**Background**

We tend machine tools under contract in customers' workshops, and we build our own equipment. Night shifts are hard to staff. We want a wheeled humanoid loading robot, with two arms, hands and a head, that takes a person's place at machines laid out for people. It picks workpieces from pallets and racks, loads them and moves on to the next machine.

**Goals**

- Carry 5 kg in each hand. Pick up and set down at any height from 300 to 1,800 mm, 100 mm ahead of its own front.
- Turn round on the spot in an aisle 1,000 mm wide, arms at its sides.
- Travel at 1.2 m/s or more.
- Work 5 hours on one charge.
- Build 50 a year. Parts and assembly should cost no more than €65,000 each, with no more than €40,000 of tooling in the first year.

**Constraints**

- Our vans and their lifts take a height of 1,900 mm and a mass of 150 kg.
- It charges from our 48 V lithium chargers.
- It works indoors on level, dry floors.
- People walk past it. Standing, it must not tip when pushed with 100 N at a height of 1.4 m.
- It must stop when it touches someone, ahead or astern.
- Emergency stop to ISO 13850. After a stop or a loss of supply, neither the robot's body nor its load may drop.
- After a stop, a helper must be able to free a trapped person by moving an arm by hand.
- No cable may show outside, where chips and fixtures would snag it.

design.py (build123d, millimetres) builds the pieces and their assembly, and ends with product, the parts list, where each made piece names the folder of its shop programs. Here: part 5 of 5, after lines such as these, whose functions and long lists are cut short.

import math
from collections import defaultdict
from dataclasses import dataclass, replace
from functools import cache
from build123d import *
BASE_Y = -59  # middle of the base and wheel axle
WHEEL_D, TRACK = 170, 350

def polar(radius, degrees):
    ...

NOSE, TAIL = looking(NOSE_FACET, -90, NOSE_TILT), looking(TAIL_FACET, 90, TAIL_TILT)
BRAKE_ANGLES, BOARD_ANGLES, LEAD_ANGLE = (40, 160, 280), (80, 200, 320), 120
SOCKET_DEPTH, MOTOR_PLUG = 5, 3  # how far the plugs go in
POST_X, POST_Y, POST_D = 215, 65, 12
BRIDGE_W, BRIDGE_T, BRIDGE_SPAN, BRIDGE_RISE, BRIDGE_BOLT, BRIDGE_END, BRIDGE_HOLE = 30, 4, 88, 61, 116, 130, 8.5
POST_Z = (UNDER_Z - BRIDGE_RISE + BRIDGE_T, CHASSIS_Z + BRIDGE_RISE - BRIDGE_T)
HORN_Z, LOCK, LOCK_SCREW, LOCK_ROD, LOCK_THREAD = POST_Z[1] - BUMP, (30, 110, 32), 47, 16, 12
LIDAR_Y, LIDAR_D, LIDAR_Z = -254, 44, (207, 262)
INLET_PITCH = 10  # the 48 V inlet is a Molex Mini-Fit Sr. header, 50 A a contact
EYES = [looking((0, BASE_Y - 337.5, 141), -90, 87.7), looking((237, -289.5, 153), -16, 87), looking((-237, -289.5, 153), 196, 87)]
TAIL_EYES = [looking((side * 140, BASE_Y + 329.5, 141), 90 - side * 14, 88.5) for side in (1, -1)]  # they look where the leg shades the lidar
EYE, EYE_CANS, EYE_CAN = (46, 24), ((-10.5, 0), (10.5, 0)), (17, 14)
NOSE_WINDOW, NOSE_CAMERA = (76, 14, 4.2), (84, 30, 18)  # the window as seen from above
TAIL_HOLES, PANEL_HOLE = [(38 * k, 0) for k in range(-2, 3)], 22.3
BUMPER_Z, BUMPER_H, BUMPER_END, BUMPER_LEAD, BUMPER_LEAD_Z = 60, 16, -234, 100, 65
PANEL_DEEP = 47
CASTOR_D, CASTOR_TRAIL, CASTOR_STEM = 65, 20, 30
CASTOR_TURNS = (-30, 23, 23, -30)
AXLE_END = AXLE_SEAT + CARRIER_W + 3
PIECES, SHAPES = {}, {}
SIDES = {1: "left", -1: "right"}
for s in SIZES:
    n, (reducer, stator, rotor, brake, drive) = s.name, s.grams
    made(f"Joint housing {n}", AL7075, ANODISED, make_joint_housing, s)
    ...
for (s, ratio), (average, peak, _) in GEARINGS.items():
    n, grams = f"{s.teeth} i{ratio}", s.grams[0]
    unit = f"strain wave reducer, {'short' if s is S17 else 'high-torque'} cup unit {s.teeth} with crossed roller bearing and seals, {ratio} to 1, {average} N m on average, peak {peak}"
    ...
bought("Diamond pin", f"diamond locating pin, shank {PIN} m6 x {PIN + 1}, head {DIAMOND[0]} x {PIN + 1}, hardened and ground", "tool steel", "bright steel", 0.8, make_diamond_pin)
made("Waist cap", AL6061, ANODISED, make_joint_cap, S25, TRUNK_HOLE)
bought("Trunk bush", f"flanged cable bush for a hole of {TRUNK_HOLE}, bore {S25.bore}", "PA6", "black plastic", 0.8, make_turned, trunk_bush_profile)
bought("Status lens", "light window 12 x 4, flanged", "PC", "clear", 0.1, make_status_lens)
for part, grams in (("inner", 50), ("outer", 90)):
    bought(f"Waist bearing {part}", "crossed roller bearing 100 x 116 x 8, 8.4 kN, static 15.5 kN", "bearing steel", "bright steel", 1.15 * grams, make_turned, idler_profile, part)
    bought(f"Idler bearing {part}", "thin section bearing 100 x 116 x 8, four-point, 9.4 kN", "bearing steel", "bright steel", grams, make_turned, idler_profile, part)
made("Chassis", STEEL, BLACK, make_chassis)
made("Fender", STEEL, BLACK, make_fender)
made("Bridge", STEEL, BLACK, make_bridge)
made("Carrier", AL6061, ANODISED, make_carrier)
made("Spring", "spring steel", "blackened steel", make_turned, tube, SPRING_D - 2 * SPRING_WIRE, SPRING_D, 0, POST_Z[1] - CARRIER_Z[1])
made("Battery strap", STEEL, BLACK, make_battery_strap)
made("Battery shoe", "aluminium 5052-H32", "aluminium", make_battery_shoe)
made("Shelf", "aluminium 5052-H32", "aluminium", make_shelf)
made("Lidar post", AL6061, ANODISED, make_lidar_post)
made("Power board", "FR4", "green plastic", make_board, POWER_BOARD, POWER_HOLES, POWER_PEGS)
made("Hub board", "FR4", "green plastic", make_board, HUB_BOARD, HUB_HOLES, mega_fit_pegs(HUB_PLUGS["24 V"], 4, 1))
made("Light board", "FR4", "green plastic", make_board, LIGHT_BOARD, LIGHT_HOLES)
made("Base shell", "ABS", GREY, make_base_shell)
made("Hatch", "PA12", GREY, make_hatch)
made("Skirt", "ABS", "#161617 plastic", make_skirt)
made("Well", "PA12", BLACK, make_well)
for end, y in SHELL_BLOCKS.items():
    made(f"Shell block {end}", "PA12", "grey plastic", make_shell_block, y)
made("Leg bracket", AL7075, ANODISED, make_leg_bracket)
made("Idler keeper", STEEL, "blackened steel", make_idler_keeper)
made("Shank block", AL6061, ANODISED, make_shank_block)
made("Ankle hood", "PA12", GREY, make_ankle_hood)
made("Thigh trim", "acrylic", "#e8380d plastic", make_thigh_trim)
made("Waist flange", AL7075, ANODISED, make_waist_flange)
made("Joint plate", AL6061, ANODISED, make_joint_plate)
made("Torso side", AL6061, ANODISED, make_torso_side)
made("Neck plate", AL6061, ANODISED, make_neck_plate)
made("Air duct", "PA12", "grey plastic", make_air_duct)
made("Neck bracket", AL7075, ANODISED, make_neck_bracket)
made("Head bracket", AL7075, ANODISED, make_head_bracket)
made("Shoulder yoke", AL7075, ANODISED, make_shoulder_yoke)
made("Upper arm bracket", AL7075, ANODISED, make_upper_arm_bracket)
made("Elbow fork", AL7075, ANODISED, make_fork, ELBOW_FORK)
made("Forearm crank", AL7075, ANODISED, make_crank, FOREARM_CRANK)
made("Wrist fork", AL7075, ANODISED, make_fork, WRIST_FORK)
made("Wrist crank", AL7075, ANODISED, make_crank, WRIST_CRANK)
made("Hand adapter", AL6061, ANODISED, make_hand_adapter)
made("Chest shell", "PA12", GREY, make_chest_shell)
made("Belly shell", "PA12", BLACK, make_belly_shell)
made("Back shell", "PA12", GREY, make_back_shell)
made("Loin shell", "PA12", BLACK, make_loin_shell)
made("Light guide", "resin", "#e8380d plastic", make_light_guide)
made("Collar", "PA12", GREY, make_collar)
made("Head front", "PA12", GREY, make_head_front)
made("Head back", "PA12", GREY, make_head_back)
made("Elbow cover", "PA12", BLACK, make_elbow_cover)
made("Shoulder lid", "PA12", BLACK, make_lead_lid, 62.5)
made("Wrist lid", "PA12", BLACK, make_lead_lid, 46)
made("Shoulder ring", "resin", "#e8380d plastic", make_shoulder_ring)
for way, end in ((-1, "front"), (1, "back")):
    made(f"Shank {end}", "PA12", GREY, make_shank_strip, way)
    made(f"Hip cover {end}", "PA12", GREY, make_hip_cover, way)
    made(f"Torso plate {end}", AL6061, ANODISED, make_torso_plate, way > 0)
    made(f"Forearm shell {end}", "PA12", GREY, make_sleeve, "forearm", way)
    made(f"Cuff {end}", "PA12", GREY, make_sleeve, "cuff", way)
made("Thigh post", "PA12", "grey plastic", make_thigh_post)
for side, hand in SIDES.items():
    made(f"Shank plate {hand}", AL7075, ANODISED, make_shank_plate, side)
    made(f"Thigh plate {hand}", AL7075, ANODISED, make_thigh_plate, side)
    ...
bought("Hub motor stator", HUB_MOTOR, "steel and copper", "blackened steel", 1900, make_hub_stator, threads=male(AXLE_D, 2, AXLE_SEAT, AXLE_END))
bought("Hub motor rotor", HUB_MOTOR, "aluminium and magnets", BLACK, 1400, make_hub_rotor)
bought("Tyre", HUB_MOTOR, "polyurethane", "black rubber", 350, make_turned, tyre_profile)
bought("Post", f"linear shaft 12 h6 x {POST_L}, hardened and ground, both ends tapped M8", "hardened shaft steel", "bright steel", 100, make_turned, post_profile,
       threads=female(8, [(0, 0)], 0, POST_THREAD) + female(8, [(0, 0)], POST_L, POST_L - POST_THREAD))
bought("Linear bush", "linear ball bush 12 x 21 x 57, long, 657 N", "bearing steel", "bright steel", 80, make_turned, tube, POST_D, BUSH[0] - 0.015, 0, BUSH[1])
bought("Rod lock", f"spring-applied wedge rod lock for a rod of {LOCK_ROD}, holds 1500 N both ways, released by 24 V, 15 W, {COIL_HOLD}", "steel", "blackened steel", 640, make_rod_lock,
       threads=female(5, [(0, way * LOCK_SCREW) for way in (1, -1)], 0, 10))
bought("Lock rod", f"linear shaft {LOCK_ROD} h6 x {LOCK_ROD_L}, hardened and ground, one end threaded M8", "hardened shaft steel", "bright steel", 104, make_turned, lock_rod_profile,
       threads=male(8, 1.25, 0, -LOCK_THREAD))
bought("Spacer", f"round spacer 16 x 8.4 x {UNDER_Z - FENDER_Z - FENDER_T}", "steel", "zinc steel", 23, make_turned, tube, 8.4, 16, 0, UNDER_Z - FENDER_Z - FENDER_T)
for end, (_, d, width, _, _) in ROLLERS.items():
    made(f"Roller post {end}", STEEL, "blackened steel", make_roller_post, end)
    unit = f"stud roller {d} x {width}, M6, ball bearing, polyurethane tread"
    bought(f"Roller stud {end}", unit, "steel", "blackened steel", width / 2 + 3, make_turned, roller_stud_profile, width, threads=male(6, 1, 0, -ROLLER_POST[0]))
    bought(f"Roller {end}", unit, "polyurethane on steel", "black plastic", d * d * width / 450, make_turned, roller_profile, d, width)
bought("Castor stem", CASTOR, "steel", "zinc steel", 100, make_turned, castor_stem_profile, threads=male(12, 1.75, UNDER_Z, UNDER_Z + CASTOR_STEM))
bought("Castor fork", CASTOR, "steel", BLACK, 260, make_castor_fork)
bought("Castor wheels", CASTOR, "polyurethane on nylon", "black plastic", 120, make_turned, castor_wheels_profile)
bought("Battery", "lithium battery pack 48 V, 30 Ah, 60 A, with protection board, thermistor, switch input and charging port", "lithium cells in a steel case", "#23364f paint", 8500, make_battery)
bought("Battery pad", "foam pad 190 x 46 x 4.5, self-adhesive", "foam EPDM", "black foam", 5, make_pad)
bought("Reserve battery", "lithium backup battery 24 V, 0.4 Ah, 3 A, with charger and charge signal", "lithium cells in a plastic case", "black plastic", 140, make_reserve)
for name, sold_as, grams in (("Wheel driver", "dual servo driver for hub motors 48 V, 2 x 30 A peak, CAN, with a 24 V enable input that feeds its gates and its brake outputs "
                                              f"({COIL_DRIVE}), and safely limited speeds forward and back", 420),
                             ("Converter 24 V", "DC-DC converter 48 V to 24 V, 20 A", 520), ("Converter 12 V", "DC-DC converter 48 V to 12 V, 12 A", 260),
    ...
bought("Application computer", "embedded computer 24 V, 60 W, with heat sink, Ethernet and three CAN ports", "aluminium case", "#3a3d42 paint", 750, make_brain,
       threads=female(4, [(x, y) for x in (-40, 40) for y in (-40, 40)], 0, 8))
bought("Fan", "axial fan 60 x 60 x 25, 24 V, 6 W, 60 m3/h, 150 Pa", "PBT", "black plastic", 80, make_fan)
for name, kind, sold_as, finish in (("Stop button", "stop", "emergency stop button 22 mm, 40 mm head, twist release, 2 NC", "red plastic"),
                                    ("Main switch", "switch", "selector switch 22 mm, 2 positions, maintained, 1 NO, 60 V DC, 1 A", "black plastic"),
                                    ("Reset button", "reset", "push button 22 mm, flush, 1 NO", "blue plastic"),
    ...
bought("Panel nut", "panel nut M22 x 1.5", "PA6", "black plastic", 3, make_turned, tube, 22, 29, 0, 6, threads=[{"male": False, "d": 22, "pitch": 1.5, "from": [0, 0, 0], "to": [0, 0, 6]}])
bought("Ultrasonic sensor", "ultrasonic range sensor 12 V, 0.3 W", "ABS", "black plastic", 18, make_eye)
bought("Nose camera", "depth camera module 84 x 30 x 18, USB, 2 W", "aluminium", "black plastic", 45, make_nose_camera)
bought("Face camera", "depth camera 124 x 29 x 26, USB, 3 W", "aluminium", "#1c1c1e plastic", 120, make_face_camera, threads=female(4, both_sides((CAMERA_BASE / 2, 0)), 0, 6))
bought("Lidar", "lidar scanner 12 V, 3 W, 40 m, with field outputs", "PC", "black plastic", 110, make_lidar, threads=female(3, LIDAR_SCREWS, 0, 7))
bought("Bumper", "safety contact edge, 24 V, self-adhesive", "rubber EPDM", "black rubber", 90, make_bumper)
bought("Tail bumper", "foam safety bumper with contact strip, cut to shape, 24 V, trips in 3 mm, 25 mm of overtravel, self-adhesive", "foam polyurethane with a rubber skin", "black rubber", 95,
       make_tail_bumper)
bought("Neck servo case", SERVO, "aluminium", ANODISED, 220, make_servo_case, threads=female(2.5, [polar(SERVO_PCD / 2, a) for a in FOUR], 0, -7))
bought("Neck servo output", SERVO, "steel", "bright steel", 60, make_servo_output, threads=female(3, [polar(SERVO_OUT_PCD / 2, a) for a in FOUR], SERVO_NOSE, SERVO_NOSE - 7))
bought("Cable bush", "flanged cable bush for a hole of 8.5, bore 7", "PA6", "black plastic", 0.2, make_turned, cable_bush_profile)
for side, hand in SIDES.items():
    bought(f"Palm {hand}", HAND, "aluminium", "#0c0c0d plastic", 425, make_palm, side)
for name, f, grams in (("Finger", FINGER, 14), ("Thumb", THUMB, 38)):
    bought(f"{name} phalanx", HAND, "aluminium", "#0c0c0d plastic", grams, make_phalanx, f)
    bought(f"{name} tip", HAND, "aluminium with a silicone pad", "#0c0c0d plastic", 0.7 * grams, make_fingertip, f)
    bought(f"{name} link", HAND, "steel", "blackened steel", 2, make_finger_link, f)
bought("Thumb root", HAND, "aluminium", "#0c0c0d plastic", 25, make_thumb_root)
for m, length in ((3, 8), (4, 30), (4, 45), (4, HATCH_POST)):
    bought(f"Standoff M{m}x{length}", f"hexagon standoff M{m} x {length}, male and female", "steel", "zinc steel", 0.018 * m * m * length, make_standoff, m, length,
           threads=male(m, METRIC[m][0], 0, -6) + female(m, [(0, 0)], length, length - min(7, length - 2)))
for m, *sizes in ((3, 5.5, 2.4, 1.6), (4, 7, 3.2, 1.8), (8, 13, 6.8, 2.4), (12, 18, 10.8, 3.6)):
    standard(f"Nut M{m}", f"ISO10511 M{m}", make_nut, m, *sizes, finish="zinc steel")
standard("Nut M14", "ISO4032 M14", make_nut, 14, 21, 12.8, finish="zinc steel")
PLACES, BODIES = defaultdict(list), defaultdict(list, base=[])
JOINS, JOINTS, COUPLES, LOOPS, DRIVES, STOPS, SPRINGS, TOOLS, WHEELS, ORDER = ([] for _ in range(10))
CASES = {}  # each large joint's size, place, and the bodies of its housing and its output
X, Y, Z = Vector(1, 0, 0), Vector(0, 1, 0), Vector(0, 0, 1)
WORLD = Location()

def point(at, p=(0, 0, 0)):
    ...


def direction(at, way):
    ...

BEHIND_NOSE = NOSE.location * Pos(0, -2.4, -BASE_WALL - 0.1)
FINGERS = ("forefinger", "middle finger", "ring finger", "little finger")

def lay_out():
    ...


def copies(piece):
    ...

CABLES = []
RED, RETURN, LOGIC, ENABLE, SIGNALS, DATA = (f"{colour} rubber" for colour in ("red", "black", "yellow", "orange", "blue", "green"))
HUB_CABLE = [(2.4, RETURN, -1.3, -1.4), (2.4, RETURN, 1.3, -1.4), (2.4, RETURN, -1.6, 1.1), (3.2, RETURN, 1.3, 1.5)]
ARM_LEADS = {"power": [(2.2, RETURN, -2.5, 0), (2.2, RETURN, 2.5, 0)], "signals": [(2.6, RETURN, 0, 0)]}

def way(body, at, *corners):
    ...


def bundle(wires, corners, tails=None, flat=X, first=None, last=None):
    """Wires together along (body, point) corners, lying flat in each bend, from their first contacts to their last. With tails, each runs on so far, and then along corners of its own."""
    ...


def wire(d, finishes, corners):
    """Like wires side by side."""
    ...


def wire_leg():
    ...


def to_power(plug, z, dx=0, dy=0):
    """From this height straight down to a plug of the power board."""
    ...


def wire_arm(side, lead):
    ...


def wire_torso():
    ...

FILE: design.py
def wire_base():
    eyes = [point(eye.location, (*EYE_CANS[1], -EYE_CAN[1])) for eye in EYES + TAIL_EYES]
    switch, reset, stop, key, charger = (Vector(point(TAIL.location, (*p, 10 - PANEL_DEEP))) + Z * 10 for p in TAIL_HOLES)
    lift = lambda p, z: (p, (p.X, p.Y, z))
    for d, finishes, corners in (
        (5, [RED], ((105, 125, 205), (178, 140, 205), (178, 140, 123))),  # battery to the fuses
        (5, [RED], ((178, 104, 123), (178, 104, 197), (142, 40, 197), (142, -100, 197), (112, -162, 197), (112, -162, 153))),  # 50 A to the first contactor
        (5, [RED], ((112, -138, 153), (112, -138, 178), (112, -80, 178), (112, -80, 153))),  # to the second
        (5, [RED], ((112, -56, 153), (112, -56, 204), (88, -110, 204), (88, -222, 192), (-46, -222, 188), *to_power("48 V in", 188, 0, INLET_PITCH / 2))),  # to the power board
        (5, [RETURN], ((-105, 125, 205), (-128, 125, 205), (-128, 60, 205), (-150, -230, 196), (-150, -338, 186), (-46, -338, 186), *to_power("48 V in", 186, 0, -INLET_PITCH / 2))),  # its return
        (3.2, [RED, RETURN], (*to_power("wheels", 160)[::-1], (-60, -372, 160), (-60, -372, 108), (-60, -348, 108))),  # wheel driver
        (2, [ENABLE, RETURN], (*to_power("wheel enable", 152)[::-1], (-100, -364, 152), (-70, -364, 108), (-70, -348, 108))),
        (2.5, [RED, RETURN], (*to_power("braking", 168)[::-1], (-160, -322, 168), (-143, -200, 168), (-143, 60, 168), (-178, 100, 150), (-178, 100, 115))),  # braking resistor
        (3, [RED], ((171, 122, 123), (171, 122, 160), (156, 236, 160), (132, 250, 218), (-154, 246, 214), (-154, 90, 185), (-119, 50, 185), (-119, 50, 127))),  # 15 A to the converters
        (3, [RETURN], ((-105, 131, 170), (-126, 131, 170), (-126, 50, 160), (-126, 50, 127))),  # their return
        (3, [RED, RETURN], ((-124, -10, 127), (-124, -10, 163), (-124, -70, 163), (-124, -70, 147))),
        (1.6, 2 * [LOGIC], (*lift(switch, 190), (switch.X, 222, 190))),  # main switch to the battery's switch input
        (3, [RED, RETURN], (charger - X * 10 - Z * 10, (-125, charger.Y, charger.Z - 10), (-125, 207, charger.Z - 10), (-105, 207, charger.Z - 10))),  # charger
        (3, [LOGIC, RETURN, RETURN], ((-126, -170, 147), (-126, -170, 176), (-142, -262, 176), *to_power("24 V in", 176, -2.85))),  # 24 V to the power board, and two returns
        (3, [LOGIC, RETURN], ((-100, -174, 147), (-100, -174, 166), (-100, -216, 166), (83, -216, 166), (83, 20, 182), (108, 20, 182), (108, 20, 167))),  # 24 V to the safety controller
        (3, [LOGIC], ((-106, -174, 147), (-106, -174, 172), (-106, -222, 172), (99, -222, 172), (99, -162, 172), (99, -162, 153))),  # enable: to the contactors' second poles,
        (3, [ENABLE], ((99, -138, 153), (99, -138, 170), (99, -80, 170), (99, -80, 153))),
        (3, [ENABLE], ((99, -56, 153), (99, -56, 192), (104, 70, 212), (152, 92, 214), (152, 234, 226), (key.X + 6, key.Y, 226), key + X * 6)),  # to the release switch,
        (3, 3 * [ENABLE], (*lift(key - X * 4, 202), (-160, 238, 202), (-160, 80, 198), (-136, 30, 188), (-136, -230, 186), *to_power("24 V in", 186, 2.85))),  # and on: arms, leg, wheels
        (3, [LOGIC], ((-100, -70, 147), (-100, -70, 176), (-104, 80, 176), (-150, 96, 176), (-150, 230, 176), (-120, 246, 134), (key.X, 246, 134), (key.X, 246, key.Z - 19.6))),  # release
        (2.2, 2 * [LOGIC], (*lift(stop, 208), (150, 232, 208), (150, 96, 190), (124, 55, 190), (124, 55, 167))),  # stop button
        (1.6, 2 * [LOGIC], (*lift(reset, 199), (157, 238, 199), (157, 92, 182), (131, 48, 182), (131, 48, 167))),  # reset button
        (2.2, [LOGIC], (key + X * 10 - Z * 10, stop - X * 10 - Z * 10)),  # the release switch's contact in a stop loop
        (2.5, [LOGIC], (*to_power("stop", 156)[::-1], (-128, -228, 156), (146, -228, 156), (146, 30, 156), (136, 30, 156))),  # stop loops from the leg
        (2.5, [LOGIC], ((120, 5, 167), (120, 5, 180), (124, -68, 180), (124, -68, 153))),  # contactors' coils and mirror contacts
        (2.5, [LOGIC], ((128, 5, 167), (128, 5, 180), (128, -150, 180), (128, -150, 153))),
        (3, [SIGNALS], ((132, 20, 167), (132, 20, 188), (132, -262, 188), (132, -262, 171))),  # safety controller to computer
        (3, [RED, RETURN], ((-94, -12, 127), (-94, -12, 152), (-94, -212, 152), (62, -212, 148), (62, -238, 148))),  # 12 V to computer
        (3, [SIGNALS], ((44, -300, 165), (-30, -300, 165), (-30, -268, 165), (-104, -268, 165), *to_power("data", 165))),  # the leg's CAN to the power board
        (3, [SIGNALS], ((60, -334, 150), (60, -372, 150), (60, -372, 108), (60, -348, 108))),  # CAN to the wheel driver
        (3, [RETURN], ((58, -285, 171), (58, -285, 190), (0, LIDAR_Y - 17, 190), (0, LIDAR_Y - 17, LIDAR_Z[0]))),  # lidar
        (2.5, [LOGIC], ((3, LIDAR_Y - 17, LIDAR_Z[0]), (3, LIDAR_Y - 17, 195), (40, LIDAR_Y - 17, 195), (139, -236, 195), (136, 12, 200), (128, 12, 185), (128, 12, 167))),  # its fields
        (2.5, [LOGIC], ((136, 8, 121), (146, 8, 121), (146, -240, 121), (100, -262, 121), (45, -270, 110), (45, -288, 110))),  # safe speeds, to the wheel driver
        (3, [RETURN], ((44, -322, 160), (0, -322, 160), point(BEHIND_NOSE, (0, 0, -NOSE_CAMERA[2])))),  # nose camera
        (2.5, [RETURN], ((44, -328, 141), (10, -328, 141), eyes[0])),  # ultrasonic sensors
        (2.5, [RETURN], ((140, -262, 153), (170, -262, 153), eyes[1])),
        (2.5, [RETURN], ((44, -244, 146), (24, -234, 146), (-170, -234, 146), (-185, -285, 153), eyes[2])),
        (2.5, [RETURN], ((136, 20, 140), (146, 20, 140), (146, -200, 140), (172, -250, 140), (160, -340, 140), (BUMPER_LEAD, -376, 140), (BUMPER_LEAD, -378, BUMPER_LEAD_Z),
                         (BUMPER_LEAD, -392, BUMPER_LEAD_Z))),  # bumper
        (2.5, [RETURN], ((120, 65, 140), (120, 85, 140), (122, 245, 170), (BUMPER_LEAD, 262, 130), (BUMPER_LEAD, 262, BUMPER_LEAD_Z), (BUMPER_LEAD, 275, BUMPER_LEAD_Z))),  # tail bumper
        (2.5, [RETURN], ((140, -250, 162), (152, -250, 162), (146, -215, 147), (146, 50, 147), (154, 90, 147), (154, 226, 141), (eyes[3][0] - 3, 240, 141), eyes[3])),  # ultrasonic sensors at the tail
        (2.5, [RETURN], ((44, -240, 142), (24, -230, 142), (-146, -226, 142), (-146, 50, 142), (-154, 90, 142), (-154, 226, 141), (eyes[4][0] + 3, 240, 141), eyes[4])),
    ):
        wire(d, finishes, way("base", WORLD, *corners))
    for side, hand in SIDES.items():
        flip = lambda *corners: [(side * x, y, z) for x, y, z in corners]
        bundle(HUB_CABLE, way("base", WORLD, *flip((75, -298, 108), (122, -296, 108), (128, -255, 108), (190, -200, 116), (240, -178, 128)))
               + way(f"{hand} carrier", WORLD, *flip((243.5, BASE_Y - 36, 115), (243.5, BASE_Y, WHEEL_D / 2), (TRACK / 2 + AXLE_END, BASE_Y, WHEEL_D / 2))))
        lock = POST_Z[1] + BRIDGE_T + LOCK[2] / 2
        wire(2, [ENABLE, RETURN], way("base", WORLD, *flip((75, -310, 108), (165, -306, 108), (POST_X - 10, -200, 140), (POST_X, -170, lock), (POST_X, BASE_Y - LOCK[1] / 2, lock))))  # rod lock


def lay_cables():
    wire_base()
    wire_leg()
    wire_torso()
    for side in SIDES:
        for lead in ARM_LEADS:
            wire_arm(side, lead)
    for j in CASES.values():  # the phases, from the windings to their socket
        s, d = j.s, j.s.phase[0]
        corners = way(j.case, j.at * Rot(0, 0, LEAD_ANGLE), (s.lead_r, 0, 0.5 - s.web), (s.lead_r, 0, -s.lead_turn), (s.lead_end - MOTOR_PLUG, 0, -s.lead_turn))
        bundle([(d, RETURN, *polar(d / math.sqrt(3), a)) for a in (90, 210, 330)], corners, flat=Vector(direction(j.at * Rot(0, 0, LEAD_ANGLE), Y)))


def both(**moves):
    return {f"{hand} {joint.replace('_', ' ')}": value for hand in SIDES.values() for joint, value in moves.items()}


def drive(distance):
    """It rolls, and the castors swing into line."""
    swivels = {f"castor {k}": -turn for k, turn in enumerate(CASTOR_TURNS, 1)}
    return {"roll": distance, **swivels, **{f"{name} wheels": round(math.degrees(2 * distance / CASTOR_D)) for name in swivels}}


def grip(share):
    return {**{f"{hand} {finger}": 60 * share for hand in SIDES.values() for finger in FINGERS}, **both(thumb_swing=70 * share, thumb=-30 * share)}


SHOW = [{"move": {**drive(250), "neck yaw": 30, **both(A2=12, A4=40)}, "seconds": 1.2},
        {"move": {"ankle": 45, "knee": -95, "hip": 70, "neck yaw": 0, "neck pitch": 30, **both(A1=45, A2=14, A3=-12, A4=35, A5=15, A6=15, A7=-10)}, "seconds": 2},
        {"move": {**grip(1), **both(A2=4)}, "seconds": 0.6},
        {"move": {"ankle": 8, "knee": -16, "hip": 8, "waist": 45, "neck pitch": -10, **both(A1=70, A3=0, A4=60, A5=-20, A6=-30, A7=25)}, "seconds": 2},
        {"move": {**grip(0), **both(A1=85, A2=14, A4=30)}, "seconds": 0.8},
        {"move": {"ankle": 0, "knee": 0, "hip": 0, "waist": 0, "neck pitch": 0, **both(A1=0, A2=0, A4=0, A5=0, A6=0, A7=0)}, "seconds": 1.2},
        {"move": drive(400), "seconds": 0.6}]

if __name__ == "__main__":
    lay_out()
    lay_cables()
    assembly = Compound(children=[
        *copies("Joint housing 14"),  # Joint housing 14
        *copies("Bearing shield 14"),  # Bearing shield 14
        *copies("Rotor shaft 14"),  # Rotor shaft 14
        *copies("Wire tube 14"),  # Wire tube 14
        *copies("Joint cap 14"),  # Joint cap 14
        *copies("Stator 14"),  # Stator 14
        *copies("Windings 14"),  # Windings 14
        *copies("Magnet rotor 14"),  # Magnet rotor 14
        *copies("Brake body 14"),  # Brake body 14
        *copies("Brake disc 14"),  # Brake disc 14
        *copies("Motor encoder ring 14"),  # Motor encoder ring 14
        *copies("Output encoder ring 14"),  # Output encoder ring 14
        *copies("Servo drive 14"),  # Servo drive 14
        *copies("Tube bush 12"),  # Tube bush 12
        *copies("Lead sleeve 14"),  # Lead sleeve 14
        *copies("Shaft seal 17"),  # Shaft seal 17
        *copies("Wave washer 26"),  # Wave washer 26
        *copies("Dowel 3"),  # Dowel 3
        *copies("Rotor bearing 17 inner"),  # Rotor bearing 17 inner
        *copies("Rotor bearing 17 outer"),  # Rotor bearing 17 outer
        *copies("Joint housing 20"),  # Joint housing 20
        *copies("Bearing shield 20"),  # Bearing shield 20
        *copies("Rotor shaft 20"),  # Rotor shaft 20
        *copies("Wire tube 20"),  # Wire tube 20
        *copies("Joint cap 20"),  # Joint cap 20
        *copies("Stator 20"),  # Stator 20
        *copies("Windings 20"),  # Windings 20
        *copies("Magnet rotor 20"),  # Magnet rotor 20
        *copies("Brake body 20"),  # Brake body 20
        *copies("Brake disc 20"),  # Brake disc 20
        *copies("Motor encoder ring 20"),  # Motor encoder ring 20
        *copies("Output encoder ring 20"),  # Output encoder ring 20
        *copies("Servo drive 20"),  # Servo drive 20
        *copies("Tube bush 14"),  # Tube bush 14
        *copies("Lead sleeve 20"),  # Lead sleeve 20
        *copies("Shaft seal 20"),  # Shaft seal 20
        *copies("Wave washer 27"),  # Wave washer 27
        *copies("Rotor bearing 20 inner"),  # Rotor bearing 20 inner
        *copies("Rotor bearing 20 outer"),  # Rotor bearing 20 outer
        *copies("Joint housing 25"),  # Joint housing 25
        *copies("Bearing shield 25"),  # Bearing shield 25
        *copies("Rotor shaft 25"),  # Rotor shaft 25
        *copies("Wire tube 25"),  # Wire tube 25
        *copies("Joint cap 25"),  # Joint cap 25
        *copies("Stator 25"),  # Stator 25
        *copies("Windings 25"),  # Windings 25
        *copies("Magnet rotor 25"),  # Magnet rotor 25
        *copies("Brake body 25"),  # Brake body 25
        *copies("Brake disc 25"),  # Brake disc 25
        *copies("Motor encoder ring 25"),  # Motor encoder ring 25
        *copies("Output encoder ring 25"),  # Output encoder ring 25
        *copies("Servo drive 25"),  # Servo drive 25
        *copies("Tube bush 22"),  # Tube bush 22
        *copies("Lead sleeve 25"),  # Lead sleeve 25
        *copies("Shaft seal 30"),  # Shaft seal 30
        *copies("Wave washer 42"),  # Wave washer 42
        *copies("Dowel 4"),  # Dowel 4
        *copies("Rotor bearing 30 inner"),  # Rotor bearing 30 inner
        *copies("Rotor bearing 30 outer"),  # Rotor bearing 30 outer
        *copies("Joint housing 40"),  # Joint housing 40
        *copies("Bearing shield 40"),  # Bearing shield 40
        *copies("Rotor shaft 40"),  # Rotor shaft 40
        *copies("Wire tube 40"),  # Wire tube 40
        *copies("Joint cap 40"),  # Joint cap 40
        *copies("Stator 40"),  # Stator 40
        *copies("Windings 40"),  # Windings 40
        *copies("Magnet rotor 40"),  # Magnet rotor 40
        *copies("Brake body 40"),  # Brake body 40
        *copies("Brake disc 40"),  # Brake disc 40
        *copies("Motor encoder ring 40"),  # Motor encoder ring 40
        *copies("Output encoder ring 40"),  # Output encoder ring 40
        *copies("Servo drive 40"),  # Servo drive 40
        *copies("Tube bush 26"),  # Tube bush 26
        *copies("Lead sleeve 40"),  # Lead sleeve 40
        *copies("Shaft seal 40"),  # Shaft seal 40
        *copies("Wave washer 52"),  # Wave washer 52
        *copies("Dowel 6"),  # Dowel 6
        *copies("Diamond pin"),  # Diamond pin
        *copies("Rotor bearing 40 inner"),  # Rotor bearing 40 inner
        *copies("Rotor bearing 40 outer"),  # Rotor bearing 40 outer
        *copies("Crossed roller outer ring 14 i100"),  # Crossed roller outer ring 14 i100
        *copies("Crossed roller inner ring 14 i100"),  # Crossed roller inner ring 14 i100
        *copies("Circular spline 14 i100"),  # Circular spline 14 i100
        *copies("Flexspline 14 i100"),  # Flexspline 14 i100
        *copies("Wave generator 14 i100"),  # Wave generator 14 i100
        *copies("Output seal 14 i100"),  # Output seal 14 i100
        *copies("Tube seal 14 i100"),  # Tube seal 14 i100
        *copies("Crossed roller outer ring 17 i100"),  # Crossed roller outer ring 17 i100
        *copies("Crossed roller inner ring 17 i100"),  # Crossed roller inner ring 17 i100
        *copies("Circular spline 17 i100"),  # Circular spline 17 i100
        *copies("Flexspline 17 i100"),  # Flexspline 17 i100
        *copies("Wave generator 17 i100"),  # Wave generator 17 i100
        *copies("Output seal 17 i100"),  # Output seal 17 i100
        *copies("Tube seal 17 i100"),  # Tube seal 17 i100
        *copies("Crossed roller outer ring 20 i100"),  # Crossed roller outer ring 20 i100
        *copies("Crossed roller inner ring 20 i100"),  # Crossed roller inner ring 20 i100
        *copies("Circular spline 20 i100"),  # Circular spline 20 i100
        *copies("Flexspline 20 i100"),  # Flexspline 20 i100
        *copies("Wave generator 20 i100"),  # Wave generator 20 i100
        *copies("Output seal 20 i100"),  # Output seal 20 i100
        *copies("Tube seal 20 i100"),  # Tube seal 20 i100
        *copies("Crossed roller outer ring 20 i160"),  # Crossed roller outer ring 20 i160
        *copies("Crossed roller inner ring 20 i160"),  # Crossed roller inner ring 20 i160
        *copies("Circular spline 20 i160"),  # Circular spline 20 i160
        *copies("Flexspline 20 i160"),  # Flexspline 20 i160
        *copies("Wave generator 20 i160"),  # Wave generator 20 i160
        *copies("Output seal 20 i160"),  # Output seal 20 i160
        *copies("Tube seal 20 i160"),  # Tube seal 20 i160
        *copies("Crossed roller outer ring 25 i160"),  # Crossed roller outer ring 25 i160
        *copies("Crossed roller inner ring 25 i160"),  # Crossed roller inner ring 25 i160
        *copies("Circular spline 25 i160"),  # Circular spline 25 i160
        *copies("Flexspline 25 i160"),  # Flexspline 25 i160
        *copies("Wave generator 25 i160"),  # Wave generator 25 i160
        *copies("Output seal 25 i160"),  # Output seal 25 i160
        *copies("Tube seal 25 i160"),  # Tube seal 25 i160
        *copies("Crossed roller outer ring 40 i160"),  # Crossed roller outer ring 40 i160
        *copies("Crossed roller inner ring 40 i160"),  # Crossed roller inner ring 40 i160
        *copies("Circular spline 40 i160"),  # Circular spline 40 i160
        *copies("Flexspline 40 i160"),  # Flexspline 40 i160
        *copies("Wave generator 40 i160"),  # Wave generator 40 i160
        *copies("Output seal 40 i160"),  # Output seal 40 i160
        *copies("Tube seal 40 i160"),  # Tube seal 40 i160
        *copies("Waist cap"),  # Waist cap
        *copies("Trunk bush"),  # Trunk bush
        *copies("Status lens"),  # Status lens
        *copies("Waist bearing inner"),  # Waist bearing inner
        *copies("Idler bearing inner"),  # Idler bearing inner
        *copies("Waist bearing outer"),  # Waist bearing outer
        *copies("Idler bearing outer"),  # Idler bearing outer
        *copies("Chassis"),  # Chassis
        *copies("Fender"),  # Fender
        *copies("Bridge"),  # Bridge
        *copies("Carrier"),  # Carrier
        *copies("Spring"),  # Spring
        *copies("Battery strap"),  # Battery strap
        *copies("Battery shoe"),  # Battery shoe
        *copies("Shelf"),  # Shelf
        *copies("Lidar post"),  # Lidar post
        *copies("Power board"),  # Power board
        *copies("Hub board"),  # Hub board
        *copies("Light board"),  # Light board
        *copies("Base shell"),  # Base shell
        *copies("Hatch"),  # Hatch
        *copies("Skirt"),  # Skirt
        *copies("Well"),  # Well
        *copies("Shell block front"),  # Shell block front
        *copies("Shell block rear"),  # Shell block rear
        *copies("Leg bracket"),  # Leg bracket
        *copies("Idler keeper"),  # Idler keeper
        *copies("Shank block"),  # Shank block
        *copies("Ankle hood"),  # Ankle hood
        *copies("Thigh trim"),  # Thigh trim
        *copies("Waist flange"),  # Waist flange
        *copies("Joint plate"),  # Joint plate
        *copies("Torso side"),  # Torso side
        *copies("Neck plate"),  # Neck plate
        *copies("Air duct"),  # Air duct
        *copies("Neck bracket"),  # Neck bracket
        *copies("Head bracket"),  # Head bracket
        *copies("Shoulder yoke"),  # Shoulder yoke
        *copies("Upper arm bracket"),  # Upper arm bracket
        *copies("Elbow fork"),  # Elbow fork
        *copies("Forearm crank"),  # Forearm crank
        *copies("Wrist fork"),  # Wrist fork
        *copies("Wrist crank"),  # Wrist crank
        *copies("Hand adapter"),  # Hand adapter
        *copies("Chest shell"),  # Chest shell
        *copies("Belly shell"),  # Belly shell
        *copies("Back shell"),  # Back shell
        *copies("Loin shell"),  # Loin shell
        *copies("Light guide"),  # Light guide
        *copies("Collar"),  # Collar
        *copies("Head front"),  # Head front
        *copies("Head back"),  # Head back
        *copies("Elbow cover"),  # Elbow cover
        *copies("Shoulder lid"),  # Shoulder lid
        *copies("Wrist lid"),  # Wrist lid
        *copies("Shoulder ring"),  # Shoulder ring
        *copies("Shank front"),  # Shank front
        *copies("Hip cover front"),  # Hip cover front
        *copies("Torso plate front"),  # Torso plate front
        *copies("Forearm shell front"),  # Forearm shell front
        *copies("Cuff front"),  # Cuff front
        *copies("Shank back"),  # Shank back
        *copies("Hip cover back"),  # Hip cover back
        *copies("Torso plate back"),  # Torso plate back
        *copies("Forearm shell back"),  # Forearm shell back
        *copies("Cuff back"),  # Cuff back
        *copies("Thigh post"),  # Thigh post
        *copies("Shank plate left"),  # Shank plate left
        *copies("Thigh plate left"),  # Thigh plate left
        *copies("Shank side left"),  # Shank side left
        *copies("Thigh cover left"),  # Thigh cover left
        *copies("Upper arm shell left"),  # Upper arm shell left
        *copies("Inner arm shell left"),  # Inner arm shell left
        *copies("Shank plate right"),  # Shank plate right
        *copies("Thigh plate right"),  # Thigh plate right
        *copies("Shank side right"),  # Shank side right
        *copies("Thigh cover right"),  # Thigh cover right
        *copies("Upper arm shell right"),  # Upper arm shell right
        *copies("Inner arm shell right"),  # Inner arm shell right
        *copies("Hub motor stator"),  # Hub motor stator
        *copies("Hub motor rotor"),  # Hub motor rotor
        *copies("Tyre"),  # Tyre
        *copies("Post"),  # Post
        *copies("Linear bush"),  # Linear bush
        *copies("Rod lock"),  # Rod lock
        *copies("Lock rod"),  # Lock rod
        *copies("Spacer"),  # Spacer
        *copies("Roller post front"),  # Roller post front
        *copies("Roller stud front"),  # Roller stud front
        *copies("Roller front"),  # Roller front
        *copies("Roller post rear"),  # Roller post rear
        *copies("Roller stud rear"),  # Roller stud rear
        *copies("Roller rear"),  # Roller rear
        *copies("Castor stem"),  # Castor stem
        *copies("Castor fork"),  # Castor fork
        *copies("Castor wheels"),  # Castor wheels
        *copies("Battery"),  # Battery
        *copies("Battery pad"),  # Battery pad
        *copies("Reserve battery"),  # Reserve battery
        *copies("Wheel driver"),  # Wheel driver
        *copies("Converter 24 V"),  # Converter 24 V
        *copies("Converter 12 V"),  # Converter 12 V
        *copies("Braking resistor"),  # Braking resistor
        *copies("Contactor"),  # Contactor
        *copies("Safety controller"),  # Safety controller
        *copies("Fuse holder"),  # Fuse holder
        *copies("Platform computer"),  # Platform computer
        *copies("Application computer"),  # Application computer
        *copies("Fan"),  # Fan
        *copies("Stop button"),  # Stop button
        *copies("Main switch"),  # Main switch
        *copies("Reset button"),  # Reset button
        *copies("Arm release"),  # Arm release
        *copies("Release switch"),  # Release switch
        *copies("Charging socket"),  # Charging socket
        *copies("Panel nut"),  # Panel nut
        *copies("Ultrasonic sensor"),  # Ultrasonic sensor
        *copies("Nose camera"),  # Nose camera
        *copies("Face camera"),  # Face camera
        *copies("Lidar"),  # Lidar
        *copies("Bumper"),  # Bumper
        *copies("Tail bumper"),  # Tail bumper
        *copies("Neck servo case"),  # Neck servo case
        *copies("Neck servo output"),  # Neck servo output
        *copies("Cable bush"),  # Cable bush
        *copies("Palm left"),  # Palm left
        *copies("Palm right"),  # Palm right
        *copies("Finger phalanx"),  # Finger phalanx
        *copies("Finger tip"),  # Finger tip
        *copies("Finger link"),  # Finger link
        *copies("Thumb phalanx"),  # Thumb phalanx
        *copies("Thumb tip"),  # Thumb tip
        *copies("Thumb link"),  # Thumb link
        *copies("Thumb root"),  # Thumb root
        *copies("Standoff M3x8"),  # Standoff M3x8
        *copies("Standoff M4x30"),  # Standoff M4x30
        *copies("Standoff M4x45"),  # Standoff M4x45
        *copies("Standoff M4x70"),  # Standoff M4x70
        *copies("Nut M3"),  # Nut M3
        *copies("Nut M4"),  # Nut M4
        *copies("Nut M8"),  # Nut M8
        *copies("Nut M12"),  # Nut M12
        *copies("Nut M14"),  # Nut M14
        *copies("Cap screw M8x25"),  # Cap screw M8x25
        *copies("Cap screw M6x50"),  # Cap screw M6x50
        *copies("Cap screw M3x16"),  # Cap screw M3x16
        *copies("Cap screw M2.5x6"),  # Cap screw M2.5x6
        *copies("Cap screw M4x25"),  # Cap screw M4x25
        *copies("Cap screw M6x70"),  # Cap screw M6x70
        *copies("Button screw M3x10"),  # Button screw M3x10
        *copies("Countersunk screw M8x25"),  # Countersunk screw M8x25
        *copies("Button screw M4x8"),  # Button screw M4x8
        *copies("Tapping screw 2.9x13"),  # Tapping screw 2.9x13
        *copies("Button screw M3x8"),  # Button screw M3x8
        *copies("Cap screw M8x16"),  # Cap screw M8x16
        *copies("Cap screw M5x12"),  # Cap screw M5x12
        *copies("Cap screw M8x35"),  # Cap screw M8x35
        *copies("Cap screw M5x16"),  # Cap screw M5x16
        *copies("Cap screw M8x40"),  # Cap screw M8x40
        *copies("Cap screw M5x25"),  # Cap screw M5x25
        *copies("Cap screw M5x20"),  # Cap screw M5x20
        *copies("Cap screw M4x10"),  # Cap screw M4x10
        *copies("Cap screw M4x12"),  # Cap screw M4x12
        *copies("Cap screw M3x6"),  # Cap screw M3x6
        *copies("Cap screw M4x8"),  # Cap screw M4x8
        *copies("Cap screw M3x12"),  # Cap screw M3x12
        *copies("Cap screw M8x30"),  # Cap screw M8x30
        *copies("Cap screw M4x40"),  # Cap screw M4x40
        *copies("Cap screw M3x14"),  # Cap screw M3x14
        *copies("Cap screw M3x25"),  # Cap screw M3x25
        *copies("Cap screw M4x50"),  # Cap screw M4x50
        *copies("Cap screw M4x16"),  # Cap screw M4x16
        *copies("Cap screw M8x20"),  # Cap screw M8x20
        *copies("Cap screw M2.5x12"),  # Cap screw M2.5x12
        *copies("Cap screw M5x14"),  # Cap screw M5x14
        *copies("Cap screw M4x14"),  # Cap screw M4x14
        *copies("Cap screw M3x35"),  # Cap screw M3x35
        *copies("Cap screw M3x8"),  # Cap screw M3x8
        *copies("Tapping screw 2.9x16"),  # Tapping screw 2.9x16
        *copies("Cap screw M3x30"),  # Cap screw M3x30
        *copies("Cap screw M2.5x10"),  # Cap screw M2.5x10
        *copies("Cap screw M3x40"),  # Cap screw M3x40
        *copies("Cap screw M2.5x20"),  # Cap screw M2.5x20
        *copies("Cap screw M3x10"),  # Cap screw M3x10
        *copies("Button screw M3x6"),  # Button screw M3x6
        *copies("Tapping screw 2.9x9.5"),  # Tapping screw 2.9x9.5
    ])

    product = {
        "name": "Wheeled humanoid loading robot",
        "yearly": 50,

        "pieces": PIECES,
        "bodies": dict(BODIES),
        "joins": JOINS,
        "joints": JOINTS,
        "stops": STOPS,
        "loops": LOOPS,
        "couples": COUPLES,
        "springs": SPRINGS,
        # Each range is that of one joint. The controller also keeps the links off each other and the floor, and the centre of mass well within the
        # feet: at most 20 to a side and 55 fore or aft while it drives, 60 and 115 while it stands with its rod locks shut. To reach further to a
        # side, it first turns its base that way.
        "drives": DRIVES,
        "tools": TOOLS,
        "rolls": {"along": [0, -1, 0], "wheels": WHEELS},
        # The main switch turns on the battery's own output. Two fuses follow it, under the hatch. No fuse is larger than the weakest contact behind it.
        # 48 V, 50 A: two contactors in series, then the power board (50 A plug). That feeds the braking resistor (15 A fuse), the wheel driver (30 A fuse;
        #     to each hub motor three phases of 1.5 mm2 and a cable for brake and encoder) and the leg (30 A fuse, 6 mm2, XT60) through the
        #     drives of ankle, knee and hip (30 A peak in the phases), and through the waist's bore to the hub board. That feeds the waist
        #     (16 A peak in the phases; 10 A fuse, XT30), the two neck servos (3 A fuse) and each arm (15 A fuse, 1.5 mm2, XT30) through A1
        #     (16 A peak), A2 to A4 (12 A) and A5 to A7 (8 A; a 5 A fuse on A5 guards the smaller plugs beyond it). An arm that lifts its
        #     rated load at full speed draws about 8 A. The controller shares the fuses' currents among the drives.
        # 48 V, 15 A: the two converters, which limit their own currents.
        # 24 V, 20 A, of which 17 are used while all brakes open at once. It reaches the power board on contacts of 23 A, and returns on two of them.
        #     Always on: the safety controller with the contactors' coils and, by a 10 A fuse and the leg's yellow wire (7 A in use), the
        #     drives' logic, the hands (1.4 A each; 3 A fuse an arm), the application computer (4 A fuse), and fan and chest light (1 A fuse).
        #     Three enable rails, through the second poles of both contactors, alone feed the drives' gates and the brakes' coils:
        #     arms (7 A fuse, 4.3 in use, orange wire; 3 A fuse an arm), leg and waist (4 A fuse, 2.6 in use, brown wire), and wheels with
        #     their rod locks (4 A fuse, 2.3 in use). Once a brake or rod lock is open, its drive holds it at half the voltage.
        # 12 V, 12 A: the platform computer, and through it lidar, nose camera and five ultrasonic sensors.
        # In each joint the three phases, with the thermistor's pair between them, reach a socket on the ring drive; the brake's coil lies on
        #     its pads, and both encoders' heads are on it.
        # Data: Ethernet through the leg joins the two computers. The wheels, and the leg with the waist, have a CAN bus each from the platform
        #     computer, and each arm and the neck one from the application computer; each is a line, terminated at both ends. The face camera has USB.
        # Each stop button has a contact in each of the safety controller's two loops; both bumpers and the lidar's fields have their own inputs
        #     there. It holds the base to 0.1 m/s near anything, and always when it reverses or turns on the spot, as the leg shades the lidar
        #     astern; there two ultrasonic sensors halt it, and the tail bumper stops it. At a stop the drives ramp down, for 1.5 s at most;
        #     then the contactors drop, all torque goes with the enable rails, and all brakes close, whatever the 48 V bus does. Only the
        #     neck's two small servos hold the head until that bus has fallen, and then their own brakes close. The hands
        #     keep their supply and their grip. Only the reset button restarts.
        # Each release breaks a stop loop, and feeds one group of brakes from the 24 V that is always on. A button on the back frees one arm
        #     while it is held, and the leg stays braked. The key on the tail, turned left, frees the wheels; held right, for service, it frees
        #     leg and waist, and the arms stay braked. A freed drive shorts its phases, so the leg gives about 3 degrees a second.
        #     When the 24 V is gone, the reserve battery feeds the arms' releases through the hub board: the enable that a held button makes
        #     live also switches it through to that arm's logic. Otherwise it feeds nothing, and charges from the 24 V.
        #     Its charge signal reaches the application computer on the neck's CAN bus.
        # The charging socket is dead until the battery finds a charger on it.
        "cables": CABLES,
        "order": ORDER,
        "show": SHOW,
        "spec": {"grams": 125000, "size": [None, None, 1700], "volts": 48, "watts": 280, "run_hours": 5},
    }
